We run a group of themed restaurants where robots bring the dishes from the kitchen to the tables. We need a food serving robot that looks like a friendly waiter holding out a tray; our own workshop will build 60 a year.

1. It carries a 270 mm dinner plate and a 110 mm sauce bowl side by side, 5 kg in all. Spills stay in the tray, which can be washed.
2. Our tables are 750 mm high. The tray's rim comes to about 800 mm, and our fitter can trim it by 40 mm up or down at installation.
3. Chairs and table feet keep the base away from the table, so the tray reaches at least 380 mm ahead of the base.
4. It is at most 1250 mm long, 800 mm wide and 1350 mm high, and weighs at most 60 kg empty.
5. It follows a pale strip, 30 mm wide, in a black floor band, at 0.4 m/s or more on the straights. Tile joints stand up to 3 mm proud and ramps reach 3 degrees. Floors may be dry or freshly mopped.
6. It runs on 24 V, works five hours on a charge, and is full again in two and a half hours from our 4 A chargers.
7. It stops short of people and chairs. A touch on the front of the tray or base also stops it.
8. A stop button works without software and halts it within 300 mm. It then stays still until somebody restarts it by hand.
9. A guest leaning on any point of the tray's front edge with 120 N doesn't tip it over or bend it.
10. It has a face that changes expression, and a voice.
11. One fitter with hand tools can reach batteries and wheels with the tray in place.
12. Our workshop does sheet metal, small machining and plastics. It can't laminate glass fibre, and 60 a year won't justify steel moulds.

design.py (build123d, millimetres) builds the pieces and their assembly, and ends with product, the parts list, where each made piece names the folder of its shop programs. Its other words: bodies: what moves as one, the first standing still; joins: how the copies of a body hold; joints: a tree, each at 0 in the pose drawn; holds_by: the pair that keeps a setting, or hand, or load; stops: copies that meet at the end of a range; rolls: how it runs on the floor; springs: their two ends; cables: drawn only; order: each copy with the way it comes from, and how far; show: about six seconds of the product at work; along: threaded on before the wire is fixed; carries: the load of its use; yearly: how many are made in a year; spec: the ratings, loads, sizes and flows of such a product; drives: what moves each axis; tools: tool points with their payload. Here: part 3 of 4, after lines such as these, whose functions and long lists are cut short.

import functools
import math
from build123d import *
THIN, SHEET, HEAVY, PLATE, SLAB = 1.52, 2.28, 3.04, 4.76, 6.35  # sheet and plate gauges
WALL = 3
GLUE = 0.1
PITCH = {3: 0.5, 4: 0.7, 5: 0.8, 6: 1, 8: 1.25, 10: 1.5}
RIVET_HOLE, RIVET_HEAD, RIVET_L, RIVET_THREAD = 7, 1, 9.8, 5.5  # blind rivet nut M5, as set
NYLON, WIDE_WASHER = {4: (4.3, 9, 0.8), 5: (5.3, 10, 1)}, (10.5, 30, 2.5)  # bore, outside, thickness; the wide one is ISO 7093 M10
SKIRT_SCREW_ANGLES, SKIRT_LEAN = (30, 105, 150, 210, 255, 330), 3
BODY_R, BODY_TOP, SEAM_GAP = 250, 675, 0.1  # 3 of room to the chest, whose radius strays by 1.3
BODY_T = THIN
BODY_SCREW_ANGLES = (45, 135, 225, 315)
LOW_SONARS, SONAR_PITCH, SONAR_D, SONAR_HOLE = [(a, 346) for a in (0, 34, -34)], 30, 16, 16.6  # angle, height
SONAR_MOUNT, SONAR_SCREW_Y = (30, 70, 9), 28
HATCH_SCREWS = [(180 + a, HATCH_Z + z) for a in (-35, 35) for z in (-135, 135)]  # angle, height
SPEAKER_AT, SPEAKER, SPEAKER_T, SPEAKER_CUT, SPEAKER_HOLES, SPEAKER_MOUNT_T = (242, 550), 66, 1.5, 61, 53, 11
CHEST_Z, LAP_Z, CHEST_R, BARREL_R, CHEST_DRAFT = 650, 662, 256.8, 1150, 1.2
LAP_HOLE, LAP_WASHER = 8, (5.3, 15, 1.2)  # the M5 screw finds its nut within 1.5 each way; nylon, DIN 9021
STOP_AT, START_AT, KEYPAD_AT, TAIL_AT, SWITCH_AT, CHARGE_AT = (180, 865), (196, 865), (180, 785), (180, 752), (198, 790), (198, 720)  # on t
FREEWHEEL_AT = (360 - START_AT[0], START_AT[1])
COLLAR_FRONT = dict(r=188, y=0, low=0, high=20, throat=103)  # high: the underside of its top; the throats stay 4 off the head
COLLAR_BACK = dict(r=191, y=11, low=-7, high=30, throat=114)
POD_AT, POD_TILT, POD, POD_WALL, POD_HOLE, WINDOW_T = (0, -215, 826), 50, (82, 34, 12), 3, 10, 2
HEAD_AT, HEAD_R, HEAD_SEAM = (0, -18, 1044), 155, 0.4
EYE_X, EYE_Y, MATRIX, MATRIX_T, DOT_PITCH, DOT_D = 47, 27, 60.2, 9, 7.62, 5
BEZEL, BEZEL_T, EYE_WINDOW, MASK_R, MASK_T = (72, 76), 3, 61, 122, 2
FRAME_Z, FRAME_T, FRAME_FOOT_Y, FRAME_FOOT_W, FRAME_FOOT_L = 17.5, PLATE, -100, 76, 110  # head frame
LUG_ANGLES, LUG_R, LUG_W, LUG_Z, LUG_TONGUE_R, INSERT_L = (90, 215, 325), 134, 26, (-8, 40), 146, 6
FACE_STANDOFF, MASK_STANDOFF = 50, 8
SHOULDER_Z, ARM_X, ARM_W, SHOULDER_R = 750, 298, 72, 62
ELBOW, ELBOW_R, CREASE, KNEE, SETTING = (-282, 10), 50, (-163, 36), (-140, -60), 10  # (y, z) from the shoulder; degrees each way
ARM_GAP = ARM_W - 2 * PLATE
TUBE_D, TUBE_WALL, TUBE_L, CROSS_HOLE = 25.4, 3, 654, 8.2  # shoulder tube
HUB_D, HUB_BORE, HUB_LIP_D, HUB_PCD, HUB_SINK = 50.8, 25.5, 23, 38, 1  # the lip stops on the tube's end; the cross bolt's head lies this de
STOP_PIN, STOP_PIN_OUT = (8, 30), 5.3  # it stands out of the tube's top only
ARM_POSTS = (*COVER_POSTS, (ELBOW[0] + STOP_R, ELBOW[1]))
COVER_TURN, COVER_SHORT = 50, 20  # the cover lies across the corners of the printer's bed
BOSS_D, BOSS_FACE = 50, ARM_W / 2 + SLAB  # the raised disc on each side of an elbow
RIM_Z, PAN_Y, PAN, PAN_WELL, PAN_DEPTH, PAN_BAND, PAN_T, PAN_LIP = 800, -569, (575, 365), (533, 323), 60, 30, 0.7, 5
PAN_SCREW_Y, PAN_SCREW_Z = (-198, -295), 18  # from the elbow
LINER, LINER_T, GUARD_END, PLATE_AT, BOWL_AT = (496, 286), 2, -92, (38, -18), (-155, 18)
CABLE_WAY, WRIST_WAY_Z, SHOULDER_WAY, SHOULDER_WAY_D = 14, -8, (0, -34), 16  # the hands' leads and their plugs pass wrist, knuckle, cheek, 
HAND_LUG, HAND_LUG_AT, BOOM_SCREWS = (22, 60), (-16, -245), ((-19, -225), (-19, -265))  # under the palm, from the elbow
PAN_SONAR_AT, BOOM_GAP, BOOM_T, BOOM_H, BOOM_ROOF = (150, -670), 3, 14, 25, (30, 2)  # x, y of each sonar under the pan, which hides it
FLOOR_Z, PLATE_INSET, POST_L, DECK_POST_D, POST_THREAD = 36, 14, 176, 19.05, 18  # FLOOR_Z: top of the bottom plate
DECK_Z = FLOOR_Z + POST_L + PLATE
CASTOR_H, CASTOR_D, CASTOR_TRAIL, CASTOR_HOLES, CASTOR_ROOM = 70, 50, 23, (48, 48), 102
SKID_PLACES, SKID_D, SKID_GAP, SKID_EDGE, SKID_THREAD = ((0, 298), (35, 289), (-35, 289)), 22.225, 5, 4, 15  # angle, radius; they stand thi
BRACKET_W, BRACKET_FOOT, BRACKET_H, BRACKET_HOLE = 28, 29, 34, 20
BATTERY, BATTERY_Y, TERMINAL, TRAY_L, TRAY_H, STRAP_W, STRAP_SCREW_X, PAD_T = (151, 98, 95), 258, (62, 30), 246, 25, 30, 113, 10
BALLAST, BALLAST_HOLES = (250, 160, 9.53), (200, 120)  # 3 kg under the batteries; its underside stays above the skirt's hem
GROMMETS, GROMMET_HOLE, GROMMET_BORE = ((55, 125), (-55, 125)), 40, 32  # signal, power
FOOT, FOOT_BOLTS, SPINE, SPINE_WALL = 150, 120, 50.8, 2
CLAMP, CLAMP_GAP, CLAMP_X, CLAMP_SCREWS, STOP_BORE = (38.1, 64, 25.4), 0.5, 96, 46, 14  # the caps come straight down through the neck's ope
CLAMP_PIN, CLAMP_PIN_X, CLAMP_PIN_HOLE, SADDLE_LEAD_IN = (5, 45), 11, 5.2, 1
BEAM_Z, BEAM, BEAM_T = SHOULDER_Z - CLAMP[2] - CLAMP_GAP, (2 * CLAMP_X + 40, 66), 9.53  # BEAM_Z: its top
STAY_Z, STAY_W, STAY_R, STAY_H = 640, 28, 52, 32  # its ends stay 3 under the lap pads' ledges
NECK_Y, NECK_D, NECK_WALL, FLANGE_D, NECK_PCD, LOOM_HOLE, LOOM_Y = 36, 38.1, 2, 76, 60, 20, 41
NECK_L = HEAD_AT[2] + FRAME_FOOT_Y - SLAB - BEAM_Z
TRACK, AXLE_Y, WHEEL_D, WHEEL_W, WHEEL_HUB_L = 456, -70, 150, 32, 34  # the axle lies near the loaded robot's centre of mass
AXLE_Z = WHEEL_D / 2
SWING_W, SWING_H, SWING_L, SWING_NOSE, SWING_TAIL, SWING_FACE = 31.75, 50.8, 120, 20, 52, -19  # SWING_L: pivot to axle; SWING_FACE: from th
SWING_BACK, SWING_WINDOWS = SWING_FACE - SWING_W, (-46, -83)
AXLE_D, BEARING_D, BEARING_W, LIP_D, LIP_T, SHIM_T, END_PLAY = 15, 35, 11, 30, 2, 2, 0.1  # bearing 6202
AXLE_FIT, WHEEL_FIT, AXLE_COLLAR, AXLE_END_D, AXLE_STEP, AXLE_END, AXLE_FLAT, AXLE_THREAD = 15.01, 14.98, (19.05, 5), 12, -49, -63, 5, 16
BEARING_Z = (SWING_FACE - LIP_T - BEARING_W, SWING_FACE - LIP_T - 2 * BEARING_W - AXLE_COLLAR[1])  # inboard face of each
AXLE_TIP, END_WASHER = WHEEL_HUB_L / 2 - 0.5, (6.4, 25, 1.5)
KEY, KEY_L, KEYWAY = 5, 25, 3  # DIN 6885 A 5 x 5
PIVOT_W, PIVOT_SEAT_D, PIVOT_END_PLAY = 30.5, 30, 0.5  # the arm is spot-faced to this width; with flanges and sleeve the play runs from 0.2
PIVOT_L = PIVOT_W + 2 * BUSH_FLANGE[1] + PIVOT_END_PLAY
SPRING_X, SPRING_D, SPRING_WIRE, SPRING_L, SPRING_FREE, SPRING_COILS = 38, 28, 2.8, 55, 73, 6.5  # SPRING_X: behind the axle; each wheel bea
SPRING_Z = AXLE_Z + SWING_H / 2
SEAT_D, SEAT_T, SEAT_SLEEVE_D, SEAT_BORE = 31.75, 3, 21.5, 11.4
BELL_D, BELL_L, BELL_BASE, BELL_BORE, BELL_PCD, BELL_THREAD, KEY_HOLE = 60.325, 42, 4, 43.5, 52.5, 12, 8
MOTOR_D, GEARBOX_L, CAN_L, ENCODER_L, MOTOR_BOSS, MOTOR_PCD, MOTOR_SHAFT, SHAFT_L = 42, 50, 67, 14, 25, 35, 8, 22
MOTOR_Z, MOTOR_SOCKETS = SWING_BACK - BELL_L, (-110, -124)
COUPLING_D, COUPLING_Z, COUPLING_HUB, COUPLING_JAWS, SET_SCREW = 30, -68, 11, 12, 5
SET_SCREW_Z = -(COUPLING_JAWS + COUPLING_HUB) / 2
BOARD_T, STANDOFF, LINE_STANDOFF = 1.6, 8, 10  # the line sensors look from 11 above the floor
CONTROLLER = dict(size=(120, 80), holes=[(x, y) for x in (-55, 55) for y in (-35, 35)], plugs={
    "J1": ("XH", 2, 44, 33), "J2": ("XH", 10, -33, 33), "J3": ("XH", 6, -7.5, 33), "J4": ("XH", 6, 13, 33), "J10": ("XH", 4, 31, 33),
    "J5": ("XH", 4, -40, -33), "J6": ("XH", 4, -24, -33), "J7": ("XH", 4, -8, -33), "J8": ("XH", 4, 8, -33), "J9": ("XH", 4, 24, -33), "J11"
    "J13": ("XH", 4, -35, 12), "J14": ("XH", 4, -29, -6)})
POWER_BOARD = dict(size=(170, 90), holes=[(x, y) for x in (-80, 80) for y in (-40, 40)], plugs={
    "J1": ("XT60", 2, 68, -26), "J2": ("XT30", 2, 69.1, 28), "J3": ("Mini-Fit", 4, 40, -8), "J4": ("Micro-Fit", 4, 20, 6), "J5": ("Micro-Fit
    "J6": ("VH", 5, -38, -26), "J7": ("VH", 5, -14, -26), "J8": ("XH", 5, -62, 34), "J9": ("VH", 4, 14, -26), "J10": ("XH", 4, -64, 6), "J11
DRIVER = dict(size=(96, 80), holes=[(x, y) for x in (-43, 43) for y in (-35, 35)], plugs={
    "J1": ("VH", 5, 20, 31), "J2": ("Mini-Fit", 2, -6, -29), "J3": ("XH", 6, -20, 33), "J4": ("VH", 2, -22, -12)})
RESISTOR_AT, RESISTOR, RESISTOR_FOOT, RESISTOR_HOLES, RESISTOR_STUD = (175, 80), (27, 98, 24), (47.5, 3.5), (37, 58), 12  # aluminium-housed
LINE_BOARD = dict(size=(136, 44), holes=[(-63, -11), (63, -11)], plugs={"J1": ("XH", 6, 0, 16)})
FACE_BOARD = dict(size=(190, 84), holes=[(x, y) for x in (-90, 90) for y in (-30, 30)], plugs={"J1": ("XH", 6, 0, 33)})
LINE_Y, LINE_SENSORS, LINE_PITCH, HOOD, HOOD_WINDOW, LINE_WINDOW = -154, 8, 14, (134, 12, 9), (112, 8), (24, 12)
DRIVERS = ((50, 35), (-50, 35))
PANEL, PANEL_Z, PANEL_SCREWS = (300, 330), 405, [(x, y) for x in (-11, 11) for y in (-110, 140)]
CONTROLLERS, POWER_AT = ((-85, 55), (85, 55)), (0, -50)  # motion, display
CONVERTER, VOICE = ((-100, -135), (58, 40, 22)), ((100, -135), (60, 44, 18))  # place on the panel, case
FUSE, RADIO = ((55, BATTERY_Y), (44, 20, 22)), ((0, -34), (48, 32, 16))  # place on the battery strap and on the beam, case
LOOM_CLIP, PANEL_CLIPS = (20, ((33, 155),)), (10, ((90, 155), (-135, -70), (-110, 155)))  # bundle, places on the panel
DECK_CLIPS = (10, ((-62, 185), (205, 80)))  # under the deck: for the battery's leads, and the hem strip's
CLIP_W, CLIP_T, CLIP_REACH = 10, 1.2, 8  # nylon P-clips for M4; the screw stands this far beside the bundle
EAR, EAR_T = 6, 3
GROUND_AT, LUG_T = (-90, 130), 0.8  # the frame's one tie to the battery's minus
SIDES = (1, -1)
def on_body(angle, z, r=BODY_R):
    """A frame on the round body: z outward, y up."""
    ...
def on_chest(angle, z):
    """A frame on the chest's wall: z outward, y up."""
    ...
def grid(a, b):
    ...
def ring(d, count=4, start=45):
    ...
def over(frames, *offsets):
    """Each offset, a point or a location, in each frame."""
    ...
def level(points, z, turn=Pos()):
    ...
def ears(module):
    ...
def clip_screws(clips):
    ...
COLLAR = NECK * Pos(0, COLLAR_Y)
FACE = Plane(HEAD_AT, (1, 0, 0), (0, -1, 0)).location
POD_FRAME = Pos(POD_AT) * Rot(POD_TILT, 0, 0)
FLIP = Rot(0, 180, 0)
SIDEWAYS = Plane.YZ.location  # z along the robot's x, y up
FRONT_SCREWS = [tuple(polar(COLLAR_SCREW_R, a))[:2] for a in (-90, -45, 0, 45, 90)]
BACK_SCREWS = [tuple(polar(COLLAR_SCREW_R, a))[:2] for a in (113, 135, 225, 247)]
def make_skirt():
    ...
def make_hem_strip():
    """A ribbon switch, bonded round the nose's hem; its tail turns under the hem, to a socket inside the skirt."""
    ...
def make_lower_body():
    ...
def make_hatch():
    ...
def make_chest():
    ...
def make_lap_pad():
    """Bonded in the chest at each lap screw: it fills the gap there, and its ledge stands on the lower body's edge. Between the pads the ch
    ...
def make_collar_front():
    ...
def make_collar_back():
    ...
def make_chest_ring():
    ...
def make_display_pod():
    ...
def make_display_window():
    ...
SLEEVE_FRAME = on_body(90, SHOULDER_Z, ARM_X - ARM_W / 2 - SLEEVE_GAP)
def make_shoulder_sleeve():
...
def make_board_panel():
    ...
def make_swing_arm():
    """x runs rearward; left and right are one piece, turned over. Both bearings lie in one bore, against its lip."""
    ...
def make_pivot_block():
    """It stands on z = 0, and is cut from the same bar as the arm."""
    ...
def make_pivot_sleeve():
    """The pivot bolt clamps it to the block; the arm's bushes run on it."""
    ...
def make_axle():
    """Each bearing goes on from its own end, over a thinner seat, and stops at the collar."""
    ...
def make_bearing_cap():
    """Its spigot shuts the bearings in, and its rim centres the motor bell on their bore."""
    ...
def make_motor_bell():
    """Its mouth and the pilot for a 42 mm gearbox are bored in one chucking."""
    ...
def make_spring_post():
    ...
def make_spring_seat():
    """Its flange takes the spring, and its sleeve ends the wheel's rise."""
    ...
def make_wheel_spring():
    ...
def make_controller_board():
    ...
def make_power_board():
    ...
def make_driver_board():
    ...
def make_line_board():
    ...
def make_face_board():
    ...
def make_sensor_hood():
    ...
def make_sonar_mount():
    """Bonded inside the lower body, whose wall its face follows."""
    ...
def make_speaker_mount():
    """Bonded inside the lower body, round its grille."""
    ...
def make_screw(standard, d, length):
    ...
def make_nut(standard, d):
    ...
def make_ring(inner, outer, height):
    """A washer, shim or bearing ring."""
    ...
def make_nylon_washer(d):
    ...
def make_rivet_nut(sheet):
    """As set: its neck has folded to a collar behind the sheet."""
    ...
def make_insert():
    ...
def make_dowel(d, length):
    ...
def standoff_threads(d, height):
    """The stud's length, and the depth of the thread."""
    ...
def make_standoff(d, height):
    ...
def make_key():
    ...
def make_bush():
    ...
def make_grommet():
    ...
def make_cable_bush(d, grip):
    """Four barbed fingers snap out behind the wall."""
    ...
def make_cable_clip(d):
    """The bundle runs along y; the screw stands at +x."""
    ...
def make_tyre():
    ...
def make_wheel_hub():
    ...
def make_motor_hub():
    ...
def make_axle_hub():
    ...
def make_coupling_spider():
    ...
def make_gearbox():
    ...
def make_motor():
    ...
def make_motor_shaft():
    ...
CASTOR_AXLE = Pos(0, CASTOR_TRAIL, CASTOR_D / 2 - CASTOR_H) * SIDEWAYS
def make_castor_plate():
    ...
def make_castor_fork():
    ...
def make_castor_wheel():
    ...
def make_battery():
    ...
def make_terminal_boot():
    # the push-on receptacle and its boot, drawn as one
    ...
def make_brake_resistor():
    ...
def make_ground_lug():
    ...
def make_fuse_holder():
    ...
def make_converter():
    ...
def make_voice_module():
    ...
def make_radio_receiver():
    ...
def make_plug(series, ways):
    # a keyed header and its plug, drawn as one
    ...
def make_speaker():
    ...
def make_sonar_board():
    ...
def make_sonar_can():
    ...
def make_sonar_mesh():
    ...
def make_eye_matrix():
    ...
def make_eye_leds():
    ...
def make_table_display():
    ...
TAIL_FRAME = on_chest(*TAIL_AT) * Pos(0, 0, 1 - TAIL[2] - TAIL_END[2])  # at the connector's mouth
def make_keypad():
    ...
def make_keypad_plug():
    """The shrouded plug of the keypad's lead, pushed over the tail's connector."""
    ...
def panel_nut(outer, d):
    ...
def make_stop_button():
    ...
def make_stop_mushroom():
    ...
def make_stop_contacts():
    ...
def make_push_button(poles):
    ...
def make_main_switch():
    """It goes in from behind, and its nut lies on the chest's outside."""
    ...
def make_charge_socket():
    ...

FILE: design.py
# ================================================================ where the copies stand
AXLES = [Pos(s * TRACK / 2, AXLE_Y, AXLE_Z) * Rot(0, 0, turn) * SIDEWAYS for s, turn in zip(SIDES, (0, 180))]  # left, right; y up
SWINGS = [AXLES[0], AXLES[1] * Rot(0, 0, 180)]  # x rearward
PIVOTS = over(SWINGS, (-SWING_L, 0, SWING_MIDDLE))
MOTORS = over(AXLES, (0, 0, MOTOR_Z))
COUPLINGS = over(AXLES, (0, 0, COUPLING_Z))
CASTOR_TOPS = [Pos(at.position) for at in CASTOR_SEATS]
ARMS = [Pos(s * ARM_X, 0, SHOULDER_Z) * SIDEWAYS for s in SIDES]
ELBOWS = over(ARMS, ELBOW)
OUTWARD = (Pos(), FLIP)  # turns an arm's z away from the chest, left and right
HUBS = [arm * out for arm, out in zip(ARMS, OUTWARD)]
ELBOW_SIDES = [elbow * out * side for elbow, out in zip(ELBOWS, OUTWARD) for side in (FLIP, Pos())]  # inner, outer
PAN_FRAME = Pos(0, PAN_Y, RIM_Z)
PAN_SEATS = [elbow * Pos(y, PAN_SCREW_Z) * out * FLIP for elbow, out in zip(ELBOWS, OUTWARD) for y in PAN_SCREW_Y]  # in the cores, z toward the pan
PANEL_FRAME = Plane((0, SPINE / 2 + RIVET_HEAD, PANEL_Z), (-1, 0, 0), (0, 1, 0)).location
ON_PANEL = PANEL_FRAME * Pos(0, 0, HEAVY)
HEAD_FRAME = FACE * Pos(0, 0, FRAME_Z)
FACE_Z = FRAME_Z + FRAME_T + FACE_STANDOFF + BOARD_T
MASK_Z = FACE_Z + MASK_STANDOFF
EYES = [(s * EYE_X, EYE_Y) for s in SIDES]
WRISTS = [Pos(elbow.position) for elbow in ELBOWS]  # of hands and booms
BOOM_SEATS = [wrist * Pos(s * x, y, BOOM_TOP) * FLIP for wrist, s in zip(WRISTS, SIDES) for x, y in BOOM_SCREWS]
BODY_SONARS = [on_body(*at, BODY_R - BODY_T) for at in LOW_SONARS]
PAN_SONARS = [wrist * Plane((s * BOOM_EYE.X, BOOM_EYE.Y + BODY_T, BOOM_EYE.Z), (0, 0, 1), (0, -1, 0)).location for wrist, s in zip(WRISTS, SIDES)]
SONARS = BODY_SONARS + PAN_SONARS
LAPS = [on_body(a, LAP_Z, CHEST_R - 0.1) for a in BODY_SCREW_ANGLES]
STOP, START, FREEWHEEL, SWITCH, CHARGE = (on_chest(*at) for at in (STOP_AT, START_AT, FREEWHEEL_AT, SWITCH_AT, CHARGE_AT))
GRILLE_FRAME = on_body(*SPEAKER_AT, BODY_R - BODY_T)
SPEAKER_FRAME = GRILLE_FRAME * Pos(0, 0, -SPEAKER_MOUNT_T - SPEAKER_T)
BATTERIES = [Pos(s * (BATTERY[1] / 2 + 0.2), BATTERY_Y, FLOOR_Z + THIN) * Rot(0, 0, -90) for s in SIDES]
MOTION, DISPLAY = CONTROLLER_FRAMES = over([ON_PANEL], *[(*p, STANDOFF) for p in CONTROLLERS])
POWER_FRAME = ON_PANEL * Pos(*POWER_AT, STANDOFF)
DRIVER_FRAMES = level(DRIVERS, FLOOR_Z + STANDOFF)
LINE_FRAME = Pos(0, LINE_Y, FLOOR_Z - SLAB - LINE_STANDOFF) * FLIP
FACE_FRAME = FACE * Pos(0, EYE_Y, FACE_Z) * FLIP


def socket(frame, board, ref):
    """Where a board's plug stands; the line board has its own on its back."""
    _, _, x, y = board["plugs"][ref]
    return frame * (Pos(x, y) * FLIP if board is LINE_BOARD else Pos(x, y, BOARD_T))


BOARDS = {"Controller board-1": (MOTION, CONTROLLER), "Controller board-2": (DISPLAY, CONTROLLER), "Driver board-1": (DRIVER_FRAMES[0], DRIVER),
          "Driver board-2": (DRIVER_FRAMES[1], DRIVER), "Line board-1": (LINE_FRAME, LINE_BOARD), "Face board-1": (FACE_FRAME, FACE_BOARD),
          "Power board-1": (POWER_FRAME, POWER_BOARD)}
PLUGS = {}  # piece: [(board's copy, place)]
for copy, (frame, board) in BOARDS.items():
    for ref, (series, ways, _, _) in board["plugs"].items():
        PLUGS.setdefault(f"{series} plug {ways} way", []).append((copy, socket(frame, board, ref)))

SHELL_WASHERS = {  # thread, places; nylon, under each head that bears on ABS, and as seals in the pan
    "Skirt washer": (5, over(SKIRT_BRACKETS, bracket_nut(SKIRT_LEAN) * Pos(0, 0, RIVET_HEAD + WALL + 0.13))),
    "Collar washer": (4, over([COLLAR], *level(FRONT_SCREWS, COLLAR_FRONT["high"] + WALL), *level(BACK_SCREWS, COLLAR_BACK["high"] + WALL))),
    "Head washer": (5, [FACE * FLIP * Pos(0, 0, HEAD_R)]),
    "Pan washer": (5, over(PAN_SEATS, (0, 0, ARM_X - PAN_WELL[0] / 2))),
}


def on_washers(name):
    d, places = SHELL_WASHERS[name]
    return over(places, (0, 0, NYLON[d][2]))


# Medium thread locker goes on the screws of chassis, drives and arms' cheeks only. It cracks ABS: screws on shells, head, hands and pan go in dry, with a nylon patch on their thread.
# Tightening: clamp screws 22 N m, elbow bolts 55 (class 10.9, with class 10 nuts), pivot bolts 30, pan and skid screws 2; on ABS, M5 0.5 and M4 0.2, which is under 10 MPa on the plastic.
SCREWS = {  # standard, thread, length, places
    "Castor screw": ("ISO4762", 6, 16, over(FRONT_SEATS, *level(grid(*CASTOR_HOLES), PLATE)) + over(REAR_SEATS, *level(grid(*CASTOR_HOLES), HEAVY))),
    "Bridge screw": ("ISO4762", 6, 12, level(OUTRIGGER_FEET, FLOOR_Z + PLATE) + level(BRIDGE_FEET, FLOOR_Z + HEAVY)),
    "Post screw": ("ISO7380", 8, 20, level(POSTS, FLOOR_Z - SLAB, FLIP)),
    "Deck screw": ("ISO7380", 8, 20, level(POSTS, DECK_Z)),
    "Foot bolt": ("ISO4762", 8, 25, level(grid(FOOT_BOLTS, FOOT_BOLTS), DECK_Z + SLAB)),
    "Strap screw": ("ISO7380", 5, 10, level(STRAP_SCREWS, FLOOR_Z + THIN + HEAVY)),
    "Skirt bracket screw": ("ISO4762", 5, 8, over(SKIRT_BRACKETS, (-BRACKET_HOLE, 0, SHEET))),
    "Body bracket screw": ("ISO4762", 5, 16, over(BODY_BRACKETS, (-BRACKET_HOLE, 0, SHEET))),
    "Skirt screw": ("ISO7380", 5, 16, on_washers("Skirt washer")),
    "Body screw": ("ISO7380", 5, 16, [on_body(a, DECK_Z + BRACKET_HOLE) for a in BODY_SCREW_ANGLES]),
    "Lap screw": ("ISO7380", 5, 20, over(LAPS, (0, 0, LAP_WASHER[2]))),
    "Hatch screw": ("ISO7380", 5, 10, [on_body(*at, BODY_R + BODY_T) for at in HATCH_SCREWS]),
    "Block screw": ("ISO10642", 8, 25, level(BLOCK_FEET, FLOOR_Z - SLAB, FLIP)),
    "Pivot bolt": ("ISO4762", 10, 65, over(PIVOTS, (0, 0, PIVOT_L / 2 + WIDE_WASHER[2]))),
    "Spring post screw": ("ISO7380", 6, 16, level(SPRING_PLACES, FLOOR_Z - SLAB, FLIP)),
    "Spring seat screw": ("ISO7380", 6, 16, level(SPRING_PLACES, SPRING_Z + SPRING_L + SEAT_T)),
    "Wheel screw": ("ISO7380", 6, 16, over(AXLES, (0, 0, WHEEL_HUB_L / 2 + END_WASHER[2]))),
    "Motor screw": ("ISO7380", 4, 10, over(MOTORS, *level(ring(MOTOR_PCD), BELL_BASE))),
    "Bell screw": ("ISO4762", 4, 50, over(MOTORS, *level(ring(BELL_PCD), 0, FLIP))),
    "Axle set screw": ("ISO4026", SET_SCREW, 10, over(COUPLINGS, Pos(0, AXLE_FLAT + 10, -SET_SCREW_Z) * Rot(-90, 0, 0))),
    "Motor set screw": ("ISO4026", SET_SCREW, 10, over(COUPLINGS, Pos(0, MOTOR_SHAFT / 2 + 9, SET_SCREW_Z) * Rot(-90, 0, 0))),
    "Panel screw": ("ISO4762", 5, 16, over([ON_PANEL], *PANEL_SCREWS)),
    "Panel module screw": ("ISO4762", 4, 10, over([ON_PANEL], *level(PANEL_EARS, EAR_T), *level(PANEL_CLIP_SCREWS, 2 * CLIP_T))),
    "Deck module screw": ("ISO4762", 4, 12, level(clip_screws(DECK_CLIPS), DECK_Z - PLATE - 2 * CLIP_T, FLIP)),
    "Fuse screw": ("ISO4762", 4, 6, level(ears(FUSE), STRAP_Z + EAR_T)),
    "Resistor screw": ("ISO4762", 4, 10, level(PLATE_TAPS[4], FLOOR_Z + RESISTOR_FOOT[1])),
    "Skid screw": ("ISO4762", 6, 20, level(SKIDS, FLOOR_Z)),
    "Ballast screw": ("ISO10642", 5, 12, level(BALLAST_SCREWS, FLOOR_Z)),
    "Boom screw": ("ISO7380", 4, 20, over(BOOM_SEATS, (0, 0, BOOM_T))),
    "Radio screw": ("ISO4762", 4, 10, level(ears(RADIO), BEAM_Z + EAR_T)),
    "Ground screw": ("ISO4762", 5, 8, level([GROUND_AT], FLOOR_Z + LUG_T)),
    "Speaker screw": ("TAPPING", 2.9, 9.5, over([SPEAKER_FRAME], *level(grid(SPEAKER_HOLES, SPEAKER_HOLES), 0, FLIP))),
    "Board screw": ("ISO4762", 3, 6, [at for frames, board in ((CONTROLLER_FRAMES, CONTROLLER), ([POWER_FRAME], POWER_BOARD), (DRIVER_FRAMES, DRIVER)) for at in over(frames, *level(board["holes"], BOARD_T))]),
    "Hood screw": ("ISO7380", 3, 16, over([LINE_FRAME], *level(LINE_BOARD["holes"], BOARD_T + HOOD[2]))),
    "Sonar screw": ("TAPPING", 2.9, 9.5, over(SONARS, *level([(0, s * SONAR_SCREW_Y) for s in SIDES], -SONAR_MOUNT[2] - BOARD_T, FLIP))),
    "Clamp screw": ("ISO4762", 8, 65, level(BEAM_TAPS[8], SHOULDER_Z + CLAMP_GAP + CLAMP[2])),

    "Hub bolt": ("ISO10642", 8, 50, over(HUBS, HUB_BOLT * Pos(0, 0, -HUB_SINK))),
    "Hub set screw": ("ISO4026", 6, 12, over(HUBS, HUB_SET_SCREW * Pos(0, 0, 12 - (HUB_D - TUBE_D) / 2))),
    "Inner cheek screw": ("ISO10642", 5, 16, [arm * Pos(*p) * out * FLIP * Pos(0, 0, ARM_W / 2) for arm, out in zip(ARMS, OUTWARD) for p in CHEEK_SCREWS]),
    "Outer cheek screw": ("ISO10642", 5, 16, [arm * Pos(*p) * out * Pos(0, 0, ARM_W / 2) for arm, out in zip(ARMS, OUTWARD) for p in CHEEK_SCREWS]),
    "Elbow bolt": ("ISO4017", 10, 100, [elbow * out * FLIP * Pos(0, 0, BOSS_FACE + WIDE_WASHER[2]) for elbow, out in zip(ELBOWS, OUTWARD)]),
    "Pan screw": ("ISO7380", 5, 35, on_washers("Pan washer")),
    "Collar screw": ("ISO7380", 4, 10, on_washers("Collar washer")),
    "Neck screw": ("ISO4762", 5, 12, over([HEAD_FRAME * FRAME_FOOT], *ring(NECK_PCD))),
    "Lug screw": ("ISO4762", 4, 10, over([HEAD_FRAME], *level(LUG_SCREWS, 0, FLIP))),
    "Head screw": ("ISO7380", 5, 12, [HEAD_FRAME * Pos(0, 0, FRAME_T), *on_washers("Head washer")]),
    "Mask screw": ("ISO7380", 3, 6, over([FACE], *level(FRAME_TAPS, MASK_Z + MASK_T))),
}
NUTS = {  # standard, thread, places
    "Castor nut": ("ISO7040", 6, over(CASTOR_SEATS, *level(grid(*CASTOR_HOLES), -2, FLIP))),
    "Body bracket nut": ("ISO7040", 5, level(bracket_feet(BODY_BRACKETS), DECK_Z - PLATE, FLIP)),
    "Panel module nut": ("ISO4032", 4, over([PANEL_FRAME], *level(PANEL_EARS + PANEL_CLIP_SCREWS, 0, FLIP))),
    "Deck module nut": ("ISO4032", 4, level(clip_screws(DECK_CLIPS), DECK_Z)),
    "Foot nut": ("ISO7040", 8, level(grid(FOOT_BOLTS, FOOT_BOLTS), DECK_Z - PLATE, FLIP)),
    "Elbow nut": ("ISO4032", 10, [elbow * out * Pos(0, 0, BOSS_FACE + WIDE_WASHER[2]) for elbow, out in zip(ELBOWS, OUTWARD)]),
}
STANDOFFS = {  # thread, height, places
    "Board standoff": (3, STANDOFF, over([ON_PANEL], *PANEL_TAPS[3]) + level(PLATE_TAPS[3][:8], FLOOR_Z)),
    "Line standoff": (3, LINE_STANDOFF, level(PLATE_TAPS[3][8:], FLOOR_Z - SLAB, FLIP)),
    "Face standoff": (3, FACE_STANDOFF, over([HEAD_FRAME], *level(FRAME_TAPS, FRAME_T))),
    "Mask standoff": (3, MASK_STANDOFF, over([FACE], *level(FRAME_TAPS, FACE_Z))),
    "Front collar standoff": (4, COLLAR_FRONT["high"], over([COLLAR], *FRONT_SCREWS)),
    "Back collar standoff": (4, COLLAR_BACK["high"], over([COLLAR], *BACK_SCREWS)),
}
RIVET_NUTS = {  # sheet, places
    "Skirt rivet nut": (SHEET, over(SKIRT_BRACKETS, bracket_nut(SKIRT_LEAN))),
    "Body rivet nut": (SHEET, over(BODY_BRACKETS, bracket_nut(0))),
    "Stay rivet nut": (SHEET, [on_body(a, LAP_Z, STAY_REACH) for a in BODY_SCREW_ANGLES]),
    "Spine rivet nut": (SPINE_WALL, over([Pos(0, 0, DECK_Z + SLAB)], *SPINE_NUTS)),
}
CLIPS = {  # bundle, places
    "Loom clip": (LOOM_CLIP[0], over([ON_PANEL], *LOOM_CLIP[1])),
    "Panel clip": (PANEL_CLIPS[0], over([ON_PANEL], *PANEL_CLIPS[1])),
    "Deck clip": (DECK_CLIPS[0], level(DECK_CLIPS[1], DECK_Z - PLATE, Rot(180, 0, 0))),
}
CABLE_BUSHES = {  # hole, grip, places
    "Beam cable bush": (LOOM_HOLE, BEAM_T, [Pos(0, LOOM_Y, BEAM_Z - BEAM_T) * FLIP]),
    "Neck cable bush": (LOOM_HOLE, SLAB, [Pos(0, NECK_Y, BEAM_Z + NECK_L + SLAB)]),
    "Arm cable bush": (SHOULDER_WAY_D, PLATE, [arm * Pos(SHOULDER_WAY) * out * FLIP * Pos(0, 0, ARM_W / 2) for arm, out in zip(ARMS, OUTWARD)]),
}


def placed(shape, places):
    return [at * shape for at in places]


def standard_parts(name):
    if name in PLUGS:
        return placed(make_plug(name.split()[0], int(name.split()[2])), [at for _, at in PLUGS[name]])
    tables = ((SCREWS, make_screw), (NUTS, make_nut), (SHELL_WASHERS, make_nylon_washer), (RIVET_NUTS, make_rivet_nut), (STANDOFFS, make_standoff), (CLIPS, make_cable_clip),
              (CABLE_BUSHES, make_cable_bush))
    table, make = next((t, m) for t, m in tables if name in t)
    return placed(make(*table[name][:-1]), table[name][-1])


if __name__ == "__main__":
    assembly = Compound(children=[
        Pos(0, 0, FLOOR_Z - SLAB) * make_bottom_plate(),  # Bottom plate-1
        *placed(make_castor_outrigger(), OUTRIGGERS),  # Castor outrigger
        *placed(make_castor_bridge(), BRIDGES),  # Castor bridge
        *placed(make_castor_plate(), CASTOR_SEATS),  # Castor plate
        *placed(make_castor_fork(), CASTOR_TOPS),  # Castor fork
        *placed(make_castor_wheel(), over(CASTOR_TOPS, CASTOR_AXLE)),  # Castor wheel
        *standard_parts("Castor screw"),  # Castor screw
        *standard_parts("Castor nut"),  # Castor nut
        *standard_parts("Bridge screw"),  # Bridge screw
        *placed(make_anti_tip_skid(), level(SKIDS, SKID_GAP)),  # Anti tip skid
        *standard_parts("Skid screw"),  # Skid screw
        Pos(0, BATTERY_Y, FLOOR_Z - SLAB - BALLAST[2]) * make_ballast_plate(),  # Ballast plate-1
        *standard_parts("Ballast screw"),  # Ballast screw
        *placed(make_skirt_bracket(), SKIRT_BRACKETS),  # Skirt bracket
        *standard_parts("Skirt bracket screw"),  # Skirt bracket screw
        *standard_parts("Skirt rivet nut"),  # Skirt rivet nut
        *placed(make_pivot_block(), level([(s * (TRACK / 2 + BLOCK_MIDDLE), AXLE_Y - SWING_L) for s in SIDES], FLOOR_Z)),  # Pivot block
        *standard_parts("Block screw"),  # Block screw
        *placed(make_pivot_sleeve(), over(PIVOTS, (0, 0, -PIVOT_L / 2))),  # Pivot sleeve
        *placed(make_ring(*WIDE_WASHER), over(PIVOTS, Pos(0, 0, PIVOT_L / 2), FLIP * Pos(0, 0, PIVOT_L / 2))),  # Pivot washer
        *standard_parts("Pivot bolt"),  # Pivot bolt
        *placed(make_swing_arm(), SWINGS),  # Swing arm
        *placed(make_bush(), over(PIVOTS, Pos(0, 0, PIVOT_W / 2), FLIP * Pos(0, 0, PIVOT_W / 2))),  # Pivot bush
        *placed(make_spring_post(), level(SPRING_PLACES, FLOOR_Z)),  # Spring post
        *standard_parts("Spring post screw"),  # Spring post screw
        *placed(make_wheel_spring(), level(SPRING_PLACES, SPRING_Z)),  # Wheel spring
        *placed(make_spring_seat(), level(SPRING_PLACES, SPRING_Z + SPRING_L)),  # Spring seat
        *standard_parts("Spring seat screw"),  # Spring seat screw
        *placed(make_ring(21.6, BEARING_D, BEARING_W), over(AXLES, *[(0, 0, z) for z in BEARING_Z])),  # Bearing outer ring
        *placed(make_ring(AXLE_D, 21.4, BEARING_W), over(AXLES, *[(0, 0, z) for z in BEARING_Z])),  # Bearing inner ring
        *placed(make_bearing_cap(), over(AXLES, (0, 0, SWING_BACK))),  # Bearing cap
        *placed(make_axle(), AXLES),  # Axle
        *placed(make_key(), over(AXLES, (0, AXLE_D / 2 - KEYWAY))),  # Wheel key
        *placed(make_ring(15.1, 21, SHIM_T), over(AXLES, *[(0, 0, -WHEEL_HUB_L / 2 - n * SHIM_T) for n in (2, 1)])),  # Wheel shim
        *placed(make_ring(*END_WASHER), over(AXLES, (0, 0, WHEEL_HUB_L / 2))),  # Wheel washer
        *standard_parts("Wheel screw"),  # Wheel screw
        *placed(make_wheel_hub(), AXLES),  # Wheel hub
        *placed(make_tyre(), AXLES),  # Tyre
        *placed(make_axle_hub(), over(COUPLINGS, FLIP)),  # Coupling axle hub
        *placed(make_coupling_spider(), COUPLINGS),  # Coupling spider
        *placed(make_motor_hub(), COUPLINGS),  # Coupling motor hub
        *standard_parts("Axle set screw"),  # Axle set screw
        *standard_parts("Motor set screw"),  # Motor set screw
        *placed(make_motor_bell(), MOTORS),  # Motor bell
        *placed(make_gearbox(), MOTORS),  # Gearbox
        *placed(make_motor(), MOTORS),  # Motor
        *placed(make_motor_shaft(), MOTORS),  # Motor shaft
        *standard_parts("Motor screw"),  # Motor screw
        *standard_parts("Bell screw"),  # Bell screw
        Pos(0, BATTERY_Y, FLOOR_Z) * Rot(0, 0, 90) * make_battery_tray(),  # Battery tray-1
        *placed(make_battery(), BATTERIES),  # Battery
        Pos(0, BATTERY_Y, STRAP_Z - HEAVY - PAD_T) * make_battery_pad(),  # Battery pad-1
        Pos(0, BATTERY_Y, STRAP_Z) * FLIP * make_battery_strap(),  # Battery strap-1
        *standard_parts("Strap screw"),  # Strap screw
        Pos(*FUSE[0], STRAP_Z) * make_fuse_holder(),  # Fuse holder-1
        *standard_parts("Fuse screw"),  # Fuse screw
        *placed(make_terminal_boot(), over(BATTERIES, *[(TERMINAL[0], s * TERMINAL[1], BATTERY[2]) for s in SIDES])),  # Terminal boot
        Pos(*GROUND_AT, FLOOR_Z) * make_ground_lug(),  # Ground lug-1
        *standard_parts("Ground screw"),  # Ground screw
        *placed(make_driver_board(), DRIVER_FRAMES),  # Driver board
        *placed(make_brake_resistor(), level(RESISTORS, FLOOR_Z)),  # Brake resistor
        *standard_parts("Resistor screw"),  # Resistor screw
        LINE_FRAME * make_line_board(),  # Line board-1
        LINE_FRAME * Pos(0, LINE_BOARD["holes"][0][1], BOARD_T) * make_sensor_hood(),  # Sensor hood-1
        *standard_parts("Line standoff"),  # Line standoff
        *standard_parts("Hood screw"),  # Hood screw
        *placed(make_deck_post(), level(POSTS, FLOOR_Z)),  # Deck post
        *standard_parts("Post screw"),  # Post screw
        Pos(0, 0, DECK_Z - PLATE) * make_deck(),  # Deck-1
        *standard_parts("Deck screw"),  # Deck screw
        *placed(make_grommet(), level(GROMMETS, DECK_Z - PLATE)),  # Grommet
        *placed(make_body_bracket(), BODY_BRACKETS),  # Body bracket
        *standard_parts("Body bracket screw"),  # Body bracket screw
        *standard_parts("Body bracket nut"),  # Body bracket nut
        *standard_parts("Body rivet nut"),  # Body rivet nut
        *standard_parts("Deck clip"),  # Deck clip
        *standard_parts("Deck module screw"),  # Deck module screw
        *standard_parts("Deck module nut"),  # Deck module nut
        Pos(0, 0, DECK_Z) * make_spine_foot(),  # Spine foot-1
        *standard_parts("Foot bolt"),  # Foot bolt
        *standard_parts("Foot nut"),  # Foot nut
        Pos(0, 0, DECK_Z + SLAB) * make_spine(),  # Spine-1
        Pos(0, 0, STAY_Z) * Rot(0, 0, 45) * make_shell_stay(),  # Shell stay-1
        *standard_parts("Stay rivet nut"),  # Stay rivet nut
        *standard_parts("Spine rivet nut"),  # Spine rivet nut
        Pos(0, 0, BEAM_Z - BEAM_T) * make_shoulder_beam(),  # Shoulder beam-1
        Pos(0, NECK_Y, BEAM_Z) * make_neck_tube(),  # Neck tube-1
        Pos(0, NECK_Y, BEAM_Z + NECK_L) * make_neck_flange(),  # Neck flange-1
        PANEL_FRAME * make_board_panel(),  # Board panel-1
        *standard_parts("Panel screw"),  # Panel screw
        *placed(make_controller_board(), CONTROLLER_FRAMES),  # Controller board
        POWER_FRAME * make_power_board(),  # Power board-1
        *standard_parts("Board standoff"),  # Board standoff
        *standard_parts("Board screw"),  # Board screw
        *standard_parts("XH plug 2 way"),  # XH plug 2 way
        *standard_parts("XH plug 4 way"),  # XH plug 4 way
        *standard_parts("XH plug 6 way"),  # XH plug 6 way
        *standard_parts("XH plug 10 way"),  # XH plug 10 way
        *standard_parts("XH plug 5 way"),  # XH plug 5 way
        *standard_parts("VH plug 2 way"),  # VH plug 2 way
        *standard_parts("VH plug 4 way"),  # VH plug 4 way
        *standard_parts("VH plug 5 way"),  # VH plug 5 way
        *standard_parts("Micro-Fit plug 2 way"),  # Micro-Fit plug 2 way
        *standard_parts("Micro-Fit plug 4 way"),  # Micro-Fit plug 4 way
        *standard_parts("Mini-Fit plug 2 way"),  # Mini-Fit plug 2 way
        *standard_parts("Mini-Fit plug 4 way"),  # Mini-Fit plug 4 way
        *standard_parts("XT30 plug 2 way"),  # XT30 plug 2 way
        *standard_parts("XT60 plug 2 way"),  # XT60 plug 2 way
        ON_PANEL * Pos(CONVERTER[0]) * make_converter(),  # Converter-1
        ON_PANEL * Pos(VOICE[0]) * make_voice_module(),  # Voice module-1
        Pos(*RADIO[0], BEAM_Z) * make_radio_receiver(),  # Radio receiver-1
        *standard_parts("Radio screw"),  # Radio screw
        *standard_parts("Panel module screw"),  # Panel module screw
        *standard_parts("Panel module nut"),  # Panel module nut
        Pos() * make_lower_body(),  # Lower body-1
        *standard_parts("Body screw"),  # Body screw
        *placed(make_nut_plate(), [on_body(*at, BODY_R - BODY_T - 0.15 - SLAB) for at in HATCH_SCREWS]),  # Nut plate
        *placed(make_sonar_mount(), BODY_SONARS),  # Sonar mount
        *placed(make_sonar_board(), over(SONARS, (0, 0, -SONAR_MOUNT[2]))),  # Sonar board
        *placed(make_sonar_can(), over(SONARS, *[(0, s * SONAR_PITCH / 2, -SONAR_MOUNT[2]) for s in SIDES])),  # Sonar transducer
        *placed(make_sonar_mesh(), over(SONARS, *[(0, s * SONAR_PITCH / 2, BODY_T - 1.5) for s in SIDES])),  # Sonar mesh
        *standard_parts("Sonar screw"),  # Sonar screw
        Pos() * make_skirt(),  # Skirt-1
        Pos() * make_hem_strip(),  # Hem strip-1
        *standard_parts("Skirt washer"),  # Skirt washer
        *standard_parts("Skirt screw"),  # Skirt screw
        Pos() * make_hatch(),  # Hatch-1
        *standard_parts("Hatch screw"),  # Hatch screw
        Pos() * make_keypad(),  # Keypad-1
        TAIL_FRAME * make_keypad_plug(),  # Keypad plug-1
        GRILLE_FRAME * make_speaker_mount(),  # Speaker mount-1
        SPEAKER_FRAME * make_speaker(),  # Loudspeaker-1
        *standard_parts("Speaker screw"),  # Speaker screw
        STOP * make_stop_button(),  # Stop button-1
        STOP * make_stop_mushroom(),  # Stop mushroom-1
        STOP * Pos(0, 0, -WALL - 4.5) * panel_nut(26, 22),  # Stop button nut-1
        STOP * make_stop_contacts(),  # Stop contacts-1
        START * make_push_button(1),  # Start button-1
        START * Pos(0, 0, -WALL - 4.25) * panel_nut(18, 16),  # Start button nut-1
        FREEWHEEL * make_push_button(2),  # Freewheel button-1
        FREEWHEEL * Pos(0, 0, -WALL - 4.25) * panel_nut(18, 16),  # Freewheel button nut-1
        SWITCH * make_main_switch(),  # Main switch-1
        SWITCH * panel_nut(15, 12),  # Switch nut-1
        CHARGE * make_charge_socket(),  # Charge socket-1
        CHARGE * panel_nut(23, 20),  # Socket nut-1
        Pos() * make_chest(),  # Chest-1
        *placed(make_lap_pad(), [Rot(0, 0, a) for a in BODY_SCREW_ANGLES]),  # Lap pad
        *placed(make_ring(*LAP_WASHER), LAPS),  # Lap washer
        *standard_parts("Lap screw"),  # Lap screw
        COLLAR * Pos(0, 0, -WALL - GLUE - PLATE) * make_chest_ring(),  # Chest ring-1
        POD_FRAME * make_display_pod(),  # Display pod-1
        POD_FRAME * Pos(0, 0, POD[2]) * make_display_window(),  # Display window-1
        POD_FRAME * Pos(0, 0, POD[2]) * make_table_display(),  # Table display-1
        *placed(make_shoulder_sleeve(), [Rot(0, 0, turn) * SLEEVE_FRAME for turn in (0, 180)]),  # Shoulder sleeve
        *placed(make_dowel(*CLAMP_PIN), level(BEAM_PINS, BEAM_Z - BEAM_T)),  # Clamp pin
        *placed(make_clamp_half(), level(CLAMP_PLACES, SHOULDER_Z, Rot(180, 0, 0))),  # Clamp half
        *placed(make_clamp_cap(), level(CLAMP_PLACES, SHOULDER_Z)),  # Clamp cap
        *standard_parts("Clamp screw"),  # Clamp screw
        Pos(0, 0, SHOULDER_Z) * make_shoulder_tube(),  # Shoulder tube-1
        *placed(make_dowel(*STOP_PIN), level(CLAMP_PLACES, SHOULDER_Z + TUBE_D / 2 + STOP_PIN_OUT - STOP_PIN[1])),  # Stop pin
        *placed(make_shoulder_hub(), HUBS),  # Shoulder hub
        *standard_parts("Hub bolt"),  # Hub bolt
        *standard_parts("Hub set screw"),  # Hub set screw
        ARMS[0] * Pos(0, 0, -ARM_W / 2) * make_left_inner_cheek(),  # Left inner cheek-1
        ARMS[0] * Pos(0, 0, ARM_GAP / 2) * make_left_outer_cheek(),  # Left outer cheek-1
        ARMS[1] * Pos(0, 0, ARM_GAP / 2) * make_right_inner_cheek(),  # Right inner cheek-1
        ARMS[1] * Pos(0, 0, -ARM_W / 2) * make_right_outer_cheek(),  # Right outer cheek-1
        *placed(make_arm_post(), over(ARMS, *level(ARM_POSTS, -ARM_GAP / 2))),  # Arm post
        *placed(make_arm_cover(), over(ARMS, Pos(0, 0, 0.1 - ARM_GAP / 2) * Rot(0, 0, -COVER_TURN))),  # Arm cover
        *standard_parts("Inner cheek screw"),  # Inner cheek screw
        *standard_parts("Outer cheek screw"),  # Outer cheek screw
        *standard_parts("Elbow bolt"),  # Elbow bolt
        *placed(make_elbow_boss(), over(ELBOW_SIDES, (0, 0, ARM_W / 2))),  # Elbow boss
        *placed(make_ring(*WIDE_WASHER), over(ELBOW_SIDES, (0, 0, BOSS_FACE))),  # Elbow washer
        *standard_parts("Elbow nut"),  # Elbow nut
        *placed(make_forearm_core(), over(ELBOWS, (0, 0, -SLAB / 2))),  # Forearm core
        *placed(make_elbow_spacer(), over(ELBOWS, Pos(0, 0, SLAB / 2), FLIP * Pos(0, 0, SLAB / 2))),  # Elbow spacer
        *placed(make_knuckle(), ELBOWS),  # Knuckle
        WRISTS[0] * make_left_hand(),  # Left hand-1
        WRISTS[1] * make_right_hand(),  # Right hand-1
        WRISTS[0] * make_left_sonar_boom(),  # Left sonar boom-1
        WRISTS[1] * make_right_sonar_boom(),  # Right sonar boom-1
        *placed(make_insert(), BOOM_SEATS),  # Boom insert
        *standard_parts("Boom screw"),  # Boom screw
        *placed(make_pan_spacer(), over(PAN_SEATS, (0, 0, SLAB / 2))),  # Pan spacer
        PAN_FRAME * make_pan(),  # Pan-1
        *standard_parts("Pan washer"),  # Pan washer
        *standard_parts("Pan screw"),  # Pan screw
        PAN_FRAME * make_edge_guard(),  # Edge guard-1
        PAN_FRAME * Pos(0, 0, -PAN_DEPTH) * make_liner(),  # Liner-1
        PAN_FRAME * Pos(*PLATE_AT, LINER_T - PAN_DEPTH) * make_dinner_plate(),  # Dinner plate-1
        PAN_FRAME * Pos(*BOWL_AT, LINER_T - PAN_DEPTH) * make_sauce_bowl(),  # Sauce bowl-1
        *standard_parts("Front collar standoff"),  # Front collar standoff
        *standard_parts("Back collar standoff"),  # Back collar standoff
        COLLAR * make_collar_front(),  # Collar front-1
        COLLAR * make_collar_back(),  # Collar back-1
        *standard_parts("Collar washer"),  # Collar washer
        *standard_parts("Collar screw"),  # Collar screw
        HEAD_FRAME * make_head_frame(),  # Head frame-1
        *standard_parts("Neck screw"),  # Neck screw
        HEAD_FRAME * FLIP * make_head_post(),  # Head post-1
        *standard_parts("Head screw"),  # Head screw
        *standard_parts("Face standoff"),  # Face standoff
        FACE_FRAME * make_face_board(),  # Face board-1
        *placed(make_eye_matrix(), over([FACE], *level(EYES, FACE_Z))),  # Eye matrix
        *placed(make_eye_leds(), over([FACE], *level(EYES, FACE_Z + MATRIX_T - 1))),  # Eye LEDs
        *standard_parts("Mask standoff"),  # Mask standoff
        FACE * Pos(0, 0, MASK_Z) * make_face_mask(),  # Face mask-1
        *placed(make_eye_bezel(), over([FACE], *level(EYES, MASK_Z + MASK_T))),  # Eye bezel
        *standard_parts("Mask screw"),  # Mask screw
        FACE * make_head_front(),  # Head front-1
        FACE * make_visor(),  # Visor-1
        *placed(make_head_lug(), [FACE * Rot(0, 0, a) for a in LUG_ANGLES]),  # Head lug
        *placed(make_insert(), over([HEAD_FRAME], *level(LUG_SCREWS, FRAME_T, FLIP))),  # Lug insert
        *standard_parts("Lug screw"),  # Lug screw
        FACE * FLIP * make_head_back(),  # Head back-1
        *standard_parts("Head washer"),  # Head washer
        *standard_parts("Beam cable bush"),  # Beam cable bush
        *standard_parts("Neck cable bush"),  # Neck cable bush
        *standard_parts("Arm cable bush"),  # Arm cable bush
        *standard_parts("Loom clip"),  # Loom clip
        *standard_parts("Panel clip"),  # Panel clip
    ])


# ================================================================ the product
RED, WHITE, ZINC, ALLOY, FRAME_COAT = "#7a0f24 metallic paint", "white paint", "zinc steel", "aluminium", "dark grey paint"
S235, SHEET_ALLOY, BAR_ALLOY = "mild steel S235", "aluminium 5052-H32", "aluminium 6061-T6"
MADE = {  # copies, material, finish
    "Skirt": (1, "ABS", RED), "Lower body": (1, SHEET_ALLOY, RED), "Hatch": (1, SHEET_ALLOY, RED), "Chest": (1, "ABS", RED),
    "Collar front": (1, "ABS", RED), "Collar back": (1, "ABS", RED), "Head front": (1, "ABS", RED), "Head back": (1, "ABS", RED),
    "Visor": (1, "acrylic", "#e01828 clear"), "Face mask": (1, "ABS", "#c81424 plastic"), "Eye bezel": (2, "acrylic", "#5a0810 plastic"),
    "Head lug": (3, "ABS", "black plastic"), "Head frame": (1, SHEET_ALLOY, ALLOY), "Head post": (1, BAR_ALLOY, ALLOY), "Chest ring": (1, SHEET_ALLOY, ALLOY),
    "Display pod": (1, "ABS", "#2a0a10 plastic"), "Display window": (1, "acrylic", "#40080e plastic"), "Shoulder sleeve": (2, "ABS", RED),
    "Left outer cheek": (1, SHEET_ALLOY, RED), "Left inner cheek": (1, SHEET_ALLOY, RED), "Right outer cheek": (1, SHEET_ALLOY, RED), "Right inner cheek": (1, SHEET_ALLOY, RED),
    "Arm cover": (2, "PETG", RED), "Knuckle": (2, "ABS", RED), "Left hand": (1, "ABS", WHITE), "Right hand": (1, "ABS", WHITE),
    "Shoulder hub": (2, BAR_ALLOY, ALLOY), "Arm post": (6, BAR_ALLOY, ALLOY), "Elbow spacer": (4, BAR_ALLOY, ALLOY), "Pan spacer": (4, BAR_ALLOY, ALLOY),
    "Forearm core": (2, S235, ZINC), "Elbow boss": (len(ELBOW_SIDES), SHEET_ALLOY, RED),
    "Shoulder tube": (1, S235, "blackened steel"), "Clamp half": (2, BAR_ALLOY, ALLOY), "Clamp cap": (2, BAR_ALLOY, ALLOY), "Liner": (1, "silicone", "#7a35b5 rubber"),
    "Bottom plate": (1, SHEET_ALLOY, ALLOY), "Deck": (1, SHEET_ALLOY, ALLOY), "Deck post": (4, BAR_ALLOY, ALLOY), "Castor bridge": (2, S235, ZINC), "Castor outrigger": (2, S235, ZINC),
    "Skirt bracket": (6, S235, ZINC), "Body bracket": (4, S235, ZINC), "Nut plate": (4, SHEET_ALLOY, ALLOY),
    "Battery tray": (1, S235, ZINC), "Battery strap": (1, S235, ZINC), "Battery pad": (1, "foam", "black foam"), "Ballast plate": (1, S235, ZINC),
    "Spine foot": (1, S235, FRAME_COAT), "Spine": (1, S235, FRAME_COAT), "Shell stay": (1, S235, FRAME_COAT), "Shoulder beam": (1, S235, FRAME_COAT),
    "Neck tube": (1, S235, FRAME_COAT), "Neck flange": (1, S235, FRAME_COAT), "Board panel": (1, SHEET_ALLOY, ALLOY),
    "Swing arm": (2, BAR_ALLOY, ALLOY), "Pivot block": (2, BAR_ALLOY, ALLOY), "Pivot sleeve": (2, "steel C45", "steel"), "Axle": (2, "steel C45", "blackened steel"),
    "Bearing cap": (2, BAR_ALLOY, ALLOY), "Motor bell": (2, BAR_ALLOY, ALLOY), "Spring post": (2, BAR_ALLOY, ALLOY), "Spring seat": (2, BAR_ALLOY, ALLOY), "Wheel spring": (2, "spring steel", "steel"),
    "Power board": (1, "FR4", "green plastic"),
    "Controller board": (2, "FR4", "green plastic"), "Driver board": (2, "FR4", "green plastic"), "Line board": (1, "FR4", "green plastic"), "Face board": (1, "FR4", "green plastic"),
    "Sensor hood": (1, "ABS", "black plastic"), "Sonar mount": (len(BODY_SONARS), "ABS", "black plastic"), "Speaker mount": (1, "ABS", "black plastic"),

    "Left sonar boom": (1, "PETG", "white plastic"), "Right sonar boom": (1, "PETG", "white plastic"), "Lap pad": (len(LAPS), "ABS", "black plastic"),
    "Anti tip skid": (len(SKIDS), "acetal (POM)", "black plastic"),
}


def thread(male, d, start, end, pitch=None):
    return {"male": male, "d": d, "pitch": pitch or PITCH[d], "from": list(start), "to": list(end)}


def unit(name, material, finish, grams=None, threads=None, **words):
    return {"bought": name, "material": material, "finish": finish, **({"grams": grams} if grams else {}), **({"threads": threads} if threads else {}), **words}


MOTOR = "planetary gear motor 42 mm, 24 V 60 W, 100:1, 60 rpm, 5 N m, with 13-pulse magnetic encoder"
CASTOR = "swivel castor with a 50 x 20 rubber wheel, 70 high, for 40 kg"
WHEEL = "drive wheel 150 x 32, soft rubber on aluminium, bore 15 with keyway"
COUPLING = "jaw coupling 30 x 34, bores 8 and 12, 7.5 N m, 15 N m peak"
SONAR = "ultrasonic range module 40 kHz, 5 V, two 16 mm transducers"
EYE = "LED matrix 8 x 8, 60 mm, 5 mm orange dots, common cathode"
STOP_UNIT = "emergency stop mushroom button for a 22 mm hole, latching, two NC contacts"
SWITCH_UNIT, SOCKET_UNIT = "toggle switch M12, on-off, SPST, 20 A 30 V DC", "GX20 reverse charging socket, 4 female contacts, one of them the pilot, 10 A"
START_UNIT, WIDE_UNIT = "stainless start button with an M16 barrel, springs back, one NO contact, 3 A", "large washer ISO7093 M10, 30 x 2.5, zinc steel"
FREEWHEEL_UNIT = "stainless push button with an M16 barrel, springs back, two NC contacts, 5 A"
KEYPAD_UNIT = "self-adhesive membrane keypad, 4 x 4 keys, flat tail with a polarised 8 x 2.54 connector, and its extension lead"
PLUG_MAKERS = {"XH": "JST", "VH": "JST", "Micro-Fit": "Molex", "Mini-Fit": "Molex", "XT30": "Amass", "XT60": "Amass"}
SEEN = {**dict.fromkeys(("Pan screw", "Skirt screw", "Body screw", "Lap screw", "Hatch screw", "Head screw"), "stainless steel"),
        **dict.fromkeys(("Inner cheek screw", "Outer cheek screw", "Collar screw"), RED)}  # the heads that show
set_thread = lambda shaft: [thread(False, SET_SCREW, (0, COUPLING_D / 2, SET_SCREW_Z), (0, shaft / 2, SET_SCREW_Z))]
BOUGHT = {  # copies, entry
    "Castor plate": (4, unit(CASTOR, "steel", ZINC, 86)), "Castor fork": (4, unit(CASTOR, "steel", ZINC, 93)), "Castor wheel": (4, unit(CASTOR, "rubber", "grey rubber", 33)),
    "Pivot washer": (4, unit(WIDE_UNIT, "steel", ZINC)), "Elbow washer": (4, unit(WIDE_UNIT, "steel", RED)), "Wheel washer": (2, unit("penny washer M6, 25 x 1.5, zinc steel", "steel", ZINC)),
    "Lug insert": (3, {"bought": f"INSERT M4x{INSERT_L}"}), "Stop pin": (2, {"bought": f"ISO2338 {STOP_PIN[0]}x{STOP_PIN[1]}"}),
    "Boom insert": (len(BOOM_SEATS), {"bought": f"INSERT M4x{INSERT_L}"}), "Clamp pin": (len(BEAM_PINS), {"bought": f"ISO2338 {CLAMP_PIN[0]}x{CLAMP_PIN[1]}"}),
    "Lap washer": (len(LAPS), unit("large nylon washer DIN 9021 M5, 15 x 1.2", "PA6", "black plastic")),
    "Pivot bush": (4, unit("flanged sintered bush 16 x 22 x 16, flange 28 x 3", "sintered bronze", "bronze")),
    "Bearing outer ring": (4, {"bought": "BEARING 6202"}), "Bearing inner ring": (4, {"bought": "BEARING 6202"}),
    "Wheel key": (2, unit("round-ended shaft key 5 x 5 x 25, form A", "steel C45", "steel")), "Wheel shim": (4, unit("shim ring DIN 988 15 x 21 x 2", "steel", "steel")),
    "Wheel hub": (2, unit(WHEEL, "aluminium", ALLOY)), "Tyre": (2, unit(WHEEL, "rubber", "black rubber")),
    "Coupling axle hub": (2, unit(COUPLING, "aluminium", ALLOY, None, set_thread(AXLE_END_D))), "Coupling spider": (2, unit(COUPLING, "TPU", "red plastic")),
    "Coupling motor hub": (2, unit(COUPLING, "aluminium", ALLOY, None, set_thread(MOTOR_SHAFT))),
    "Gearbox": (2, unit(MOTOR, "steel", "blackened steel", 350, [thread(False, 4, (*p, 0), (*p, -8)) for p in ring(MOTOR_PCD)])),
    "Motor": (2, unit(MOTOR, "steel", ZINC, 380)), "Motor shaft": (2, unit(MOTOR, "steel", "steel", 12)),
    "Battery": (2, unit("sealed lead-acid battery 12 V 12 Ah, deep cycle, 151 x 98 x 95", "ABS", "black plastic", 4000)),
    "Grommet": (2, unit("rubber grommet for a 40 hole in 5 mm plate, bore 32", "rubber", "black rubber")),
    "Ground lug": (1, unit("crimp ring terminal M5 for 2.5 mm2, tinned", "copper", "tin")),
    "Fuse holder": (1, unit("covered blade fuse holder with insulated terminals and 15 A fuse, 32 V", "PA6", "black plastic", 25)),
    "Terminal boot": (4, unit("push-on receptacle 6.3 in a rubber insulating boot", "rubber", "black rubber", 3)),
    "Brake resistor": (2, unit("aluminium-housed wirewound resistor, 15 ohm, rated 150 W on a heat sink", "aluminium", "#c8a040 anodised aluminium", 175)),
    "Hem strip": (1, unit("self-adhesive ribbon contact edge 18 x 4, four-wire, 5 V", "rubber", "#7a0f24 rubber")),
    "Converter": (1, unit("potted DC-DC converter, 24 V to 5 V, 5 A", "aluminium", ALLOY, 70)),
    "Voice module": (1, unit("MP3 voice module with 5 W amplifier, 5 V, serial control", "ABS", "black plastic", 35)),
    "Radio receiver": (1, unit("433 MHz remote receiver, 4 channels, 5 V", "ABS", "black plastic", 20)),
    "Loudspeaker": (1, unit("voice loudspeaker in a 66 mm square frame, 8 ohm, 5 W", "steel", "blackened steel", 130)),
    "Sonar board": (len(SONARS), unit(SONAR, "FR4", "blue plastic", 6)), "Sonar transducer": (2 * len(SONARS), unit(SONAR, "aluminium", ALLOY, 2)),
    "Sonar mesh": (2 * len(SONARS), unit(SONAR, "steel", "blackened steel", 0.2)),
    "Eye matrix": (2, unit(EYE, "ABS", "#701010 plastic", 28)), "Eye LEDs": (2, unit(EYE, "acrylic", "#ff7a20 plastic", 4)),
    "Table display": (1, unit("four-digit LED display module with infrared receiver, 5 V", "ABS", "black plastic", 12)),
    "Keypad": (1, unit(KEYPAD_UNIT, "PET", "dark grey plastic", 8)), "Keypad plug": (1, unit(KEYPAD_UNIT, "PA6", "black plastic", 2)),
    "Stop button": (1, unit(STOP_UNIT, "PA6", "yellow plastic", 15, [thread(True, 22, (0, 0, -1), (0, 0, -13), 1.5)])), "Stop mushroom": (1, unit(STOP_UNIT, "PA6", "red plastic", 15)),
    "Stop button nut": (1, unit(STOP_UNIT, "PA6", "black plastic", 2, [thread(False, 22, (0, 0, 0), (0, 0, 4), 1.5)])), "Stop contacts": (1, unit(STOP_UNIT, "PA6", "black plastic", 35)),
    "Start button": (1, unit(START_UNIT, "stainless steel 304", "stainless steel", 16, [thread(True, 16, (0, 0, 0), (0, 0, -15), 1)])),
    "Start button nut": (1, unit(START_UNIT, "brass", "nickel", 2.4, [thread(False, 16, (0, 0, 0), (0, 0, 4), 1)])),
    "Freewheel button": (1, unit(FREEWHEEL_UNIT, "stainless steel 304", "stainless steel", 16, [thread(True, 16, (0, 0, 0), (0, 0, -15), 1)])),
    "Freewheel button nut": (1, unit(FREEWHEEL_UNIT, "brass", "nickel", 2.4, [thread(False, 16, (0, 0, 0), (0, 0, 4), 1)])),
    "Main switch": (1, unit(SWITCH_UNIT, "steel", "chrome", 24, [thread(True, 12, (0, 0, -WALL), (0, 0, 8.8), 0.75)])),
    "Switch nut": (1, unit(SWITCH_UNIT, "brass", "chrome", 2, [thread(False, 12, (0, 0, 0), (0, 0, 4), 0.75)])),
    "Charge socket": (1, unit(SOCKET_UNIT, "zinc", "chrome", 18, [thread(True, 20, (0, 0, -WALL), (0, 0, 10), 1)])),
    "Socket nut": (1, unit(SOCKET_UNIT, "zinc", "chrome", 3, [thread(False, 20, (0, 0, 0), (0, 0, 4), 1)])),
    "Pan": (1, unit("stainless steel service pan 575 x 365 x 60", "stainless steel 304", "stainless steel")),  # its four holes are drilled at fitting
    "Edge guard": (1, unit("clip-on miniature contact edge 7 x 7, four-wire, 5 V", "rubber", "#c02838 rubber")),
    "Dinner plate": (1, unit("porcelain dinner plate 268", "porcelain", "white plastic", 560, prop=True)), "Sauce bowl": (1, unit("porcelain sauce bowl 112", "porcelain", "white plastic", 140, prop=True)),
    **{name: (len(places), {"bought": f"TAPPING {d}x{length}" if standard == "TAPPING" else f"{standard} M{d}x{length}", **({"finish": SEEN[name]} if name in SEEN else {})})
       for name, (standard, d, length, places) in SCREWS.items()},
    **{name: (len(places), {"bought": f"{standard} M{d}"}) for name, (standard, d, places) in NUTS.items()},
    **{name: (len(places), {"bought": f"NYLON M{d}", "finish": "white plastic" if name == "Pan washer" else "black plastic"}) for name, (d, places) in SHELL_WASHERS.items()},
    **{name: (len(places), unit(f"male-female hexagon standoff M{d} x {height} + {standoff_threads(d, height)[0]}, brass", "brass", "brass", None,
                                [thread(True, d, (0, 0, 0), (0, 0, -standoff_threads(d, height)[0])), thread(False, d, (0, 0, height), (0, 0, height - standoff_threads(d, height)[1]))]))
       for name, (d, height, places) in STANDOFFS.items()},
    **{name: (len(places), unit(f"snap-in nylon cable bush for a hole of {d}, grip {grip:.1f}", "PA6", "black plastic")) for name, (d, grip, places) in CABLE_BUSHES.items()},
    **{name: (len(places), unit(f"nylon P-clip {d} mm, {CLIP_W} wide, M4, black", "PA6", "black plastic")) for name, (d, places) in CLIPS.items()},
    **{name: (len(places), unit("blind rivet nut M5, flat head, sheet 0.5-3, steel", "steel", ZINC, 2, [thread(False, 5, (0, 0, RIVET_THREAD - RIVET_L), (0, 0, -RIVET_L))], set=True))
       for name, (_, places) in RIVET_NUTS.items()},
    **{name: (len(places), unit(f"{PLUG_MAKERS[series]} {series} header with its keyed plug, {ways} ways", "PA6", "white plastic"))
       for name, places in PLUGS.items() for series, _, ways, _ in [name.split()]},
}


def every(*names):
    return [f"{name}-{k + 1}" for name in names for k in range((MADE.get(name) or BOUGHT[name])[0])]


def share(k, parts, *names):
    """The k-th of so many equal shares of each piece's copies."""
    return [copy for name in names for copies in [every(name)] for copy in copies[k * len(copies) // parts:(k + 1) * len(copies) // parts]]


def joined(kind, first, second):
    """Each copy of the first piece to its copy of the second."""
    a, b = every(first), every(second)
    return [[copy, b[k * len(b) // len(a)], kind] for k, copy in enumerate(a)]


def listed(v):
    return [round(c, 3) + 0 for c in Vector(v)]


def put(copies, way=None, travel=60):
    copies = [copies] if isinstance(copies, str) else copies
    return {"put": copies, **({"from": listed(way), "travel": travel} if way is not None else {})}


def one_by_one(name, places, travel=30):
    """Copies that each come along their own axis."""
    return [put(copy, Plane(at).z_dir, travel) for copy, at in zip(every(name), places)]


def screwed(name):
    return one_by_one(name, SCREWS[name][-1])


def washered(name):
    """Nylon washers, and the screws that go through them."""
    return one_by_one(f"{name} washer", SHELL_WASHERS[f"{name} washer"][-1], 10) + screwed(f"{name} screw")


def riveted(name):
    return one_by_one(name, RIVET_NUTS[name][-1], 15)


def group(name, steps, way=None, travel=60):
    return [{"group": name, "steps": steps}, put(f"@{name}", way, travel)]


def plugged(board):
    """A board with its headers in it."""
    plugs = [(copy, at) for name, places in PLUGS.items() for copy, (owner, at) in zip(every(name), places) if owner == board]
    return [put(board), put([copy for copy, _ in plugs], Plane(plugs[0][1]).z_dir, 20)]


ABOVE, BELOW, BEHIND, AHEAD = Vector(0, 0, 1), Vector(0, 0, -1), Vector(0, 1, 0), Vector(0, -1, 0)
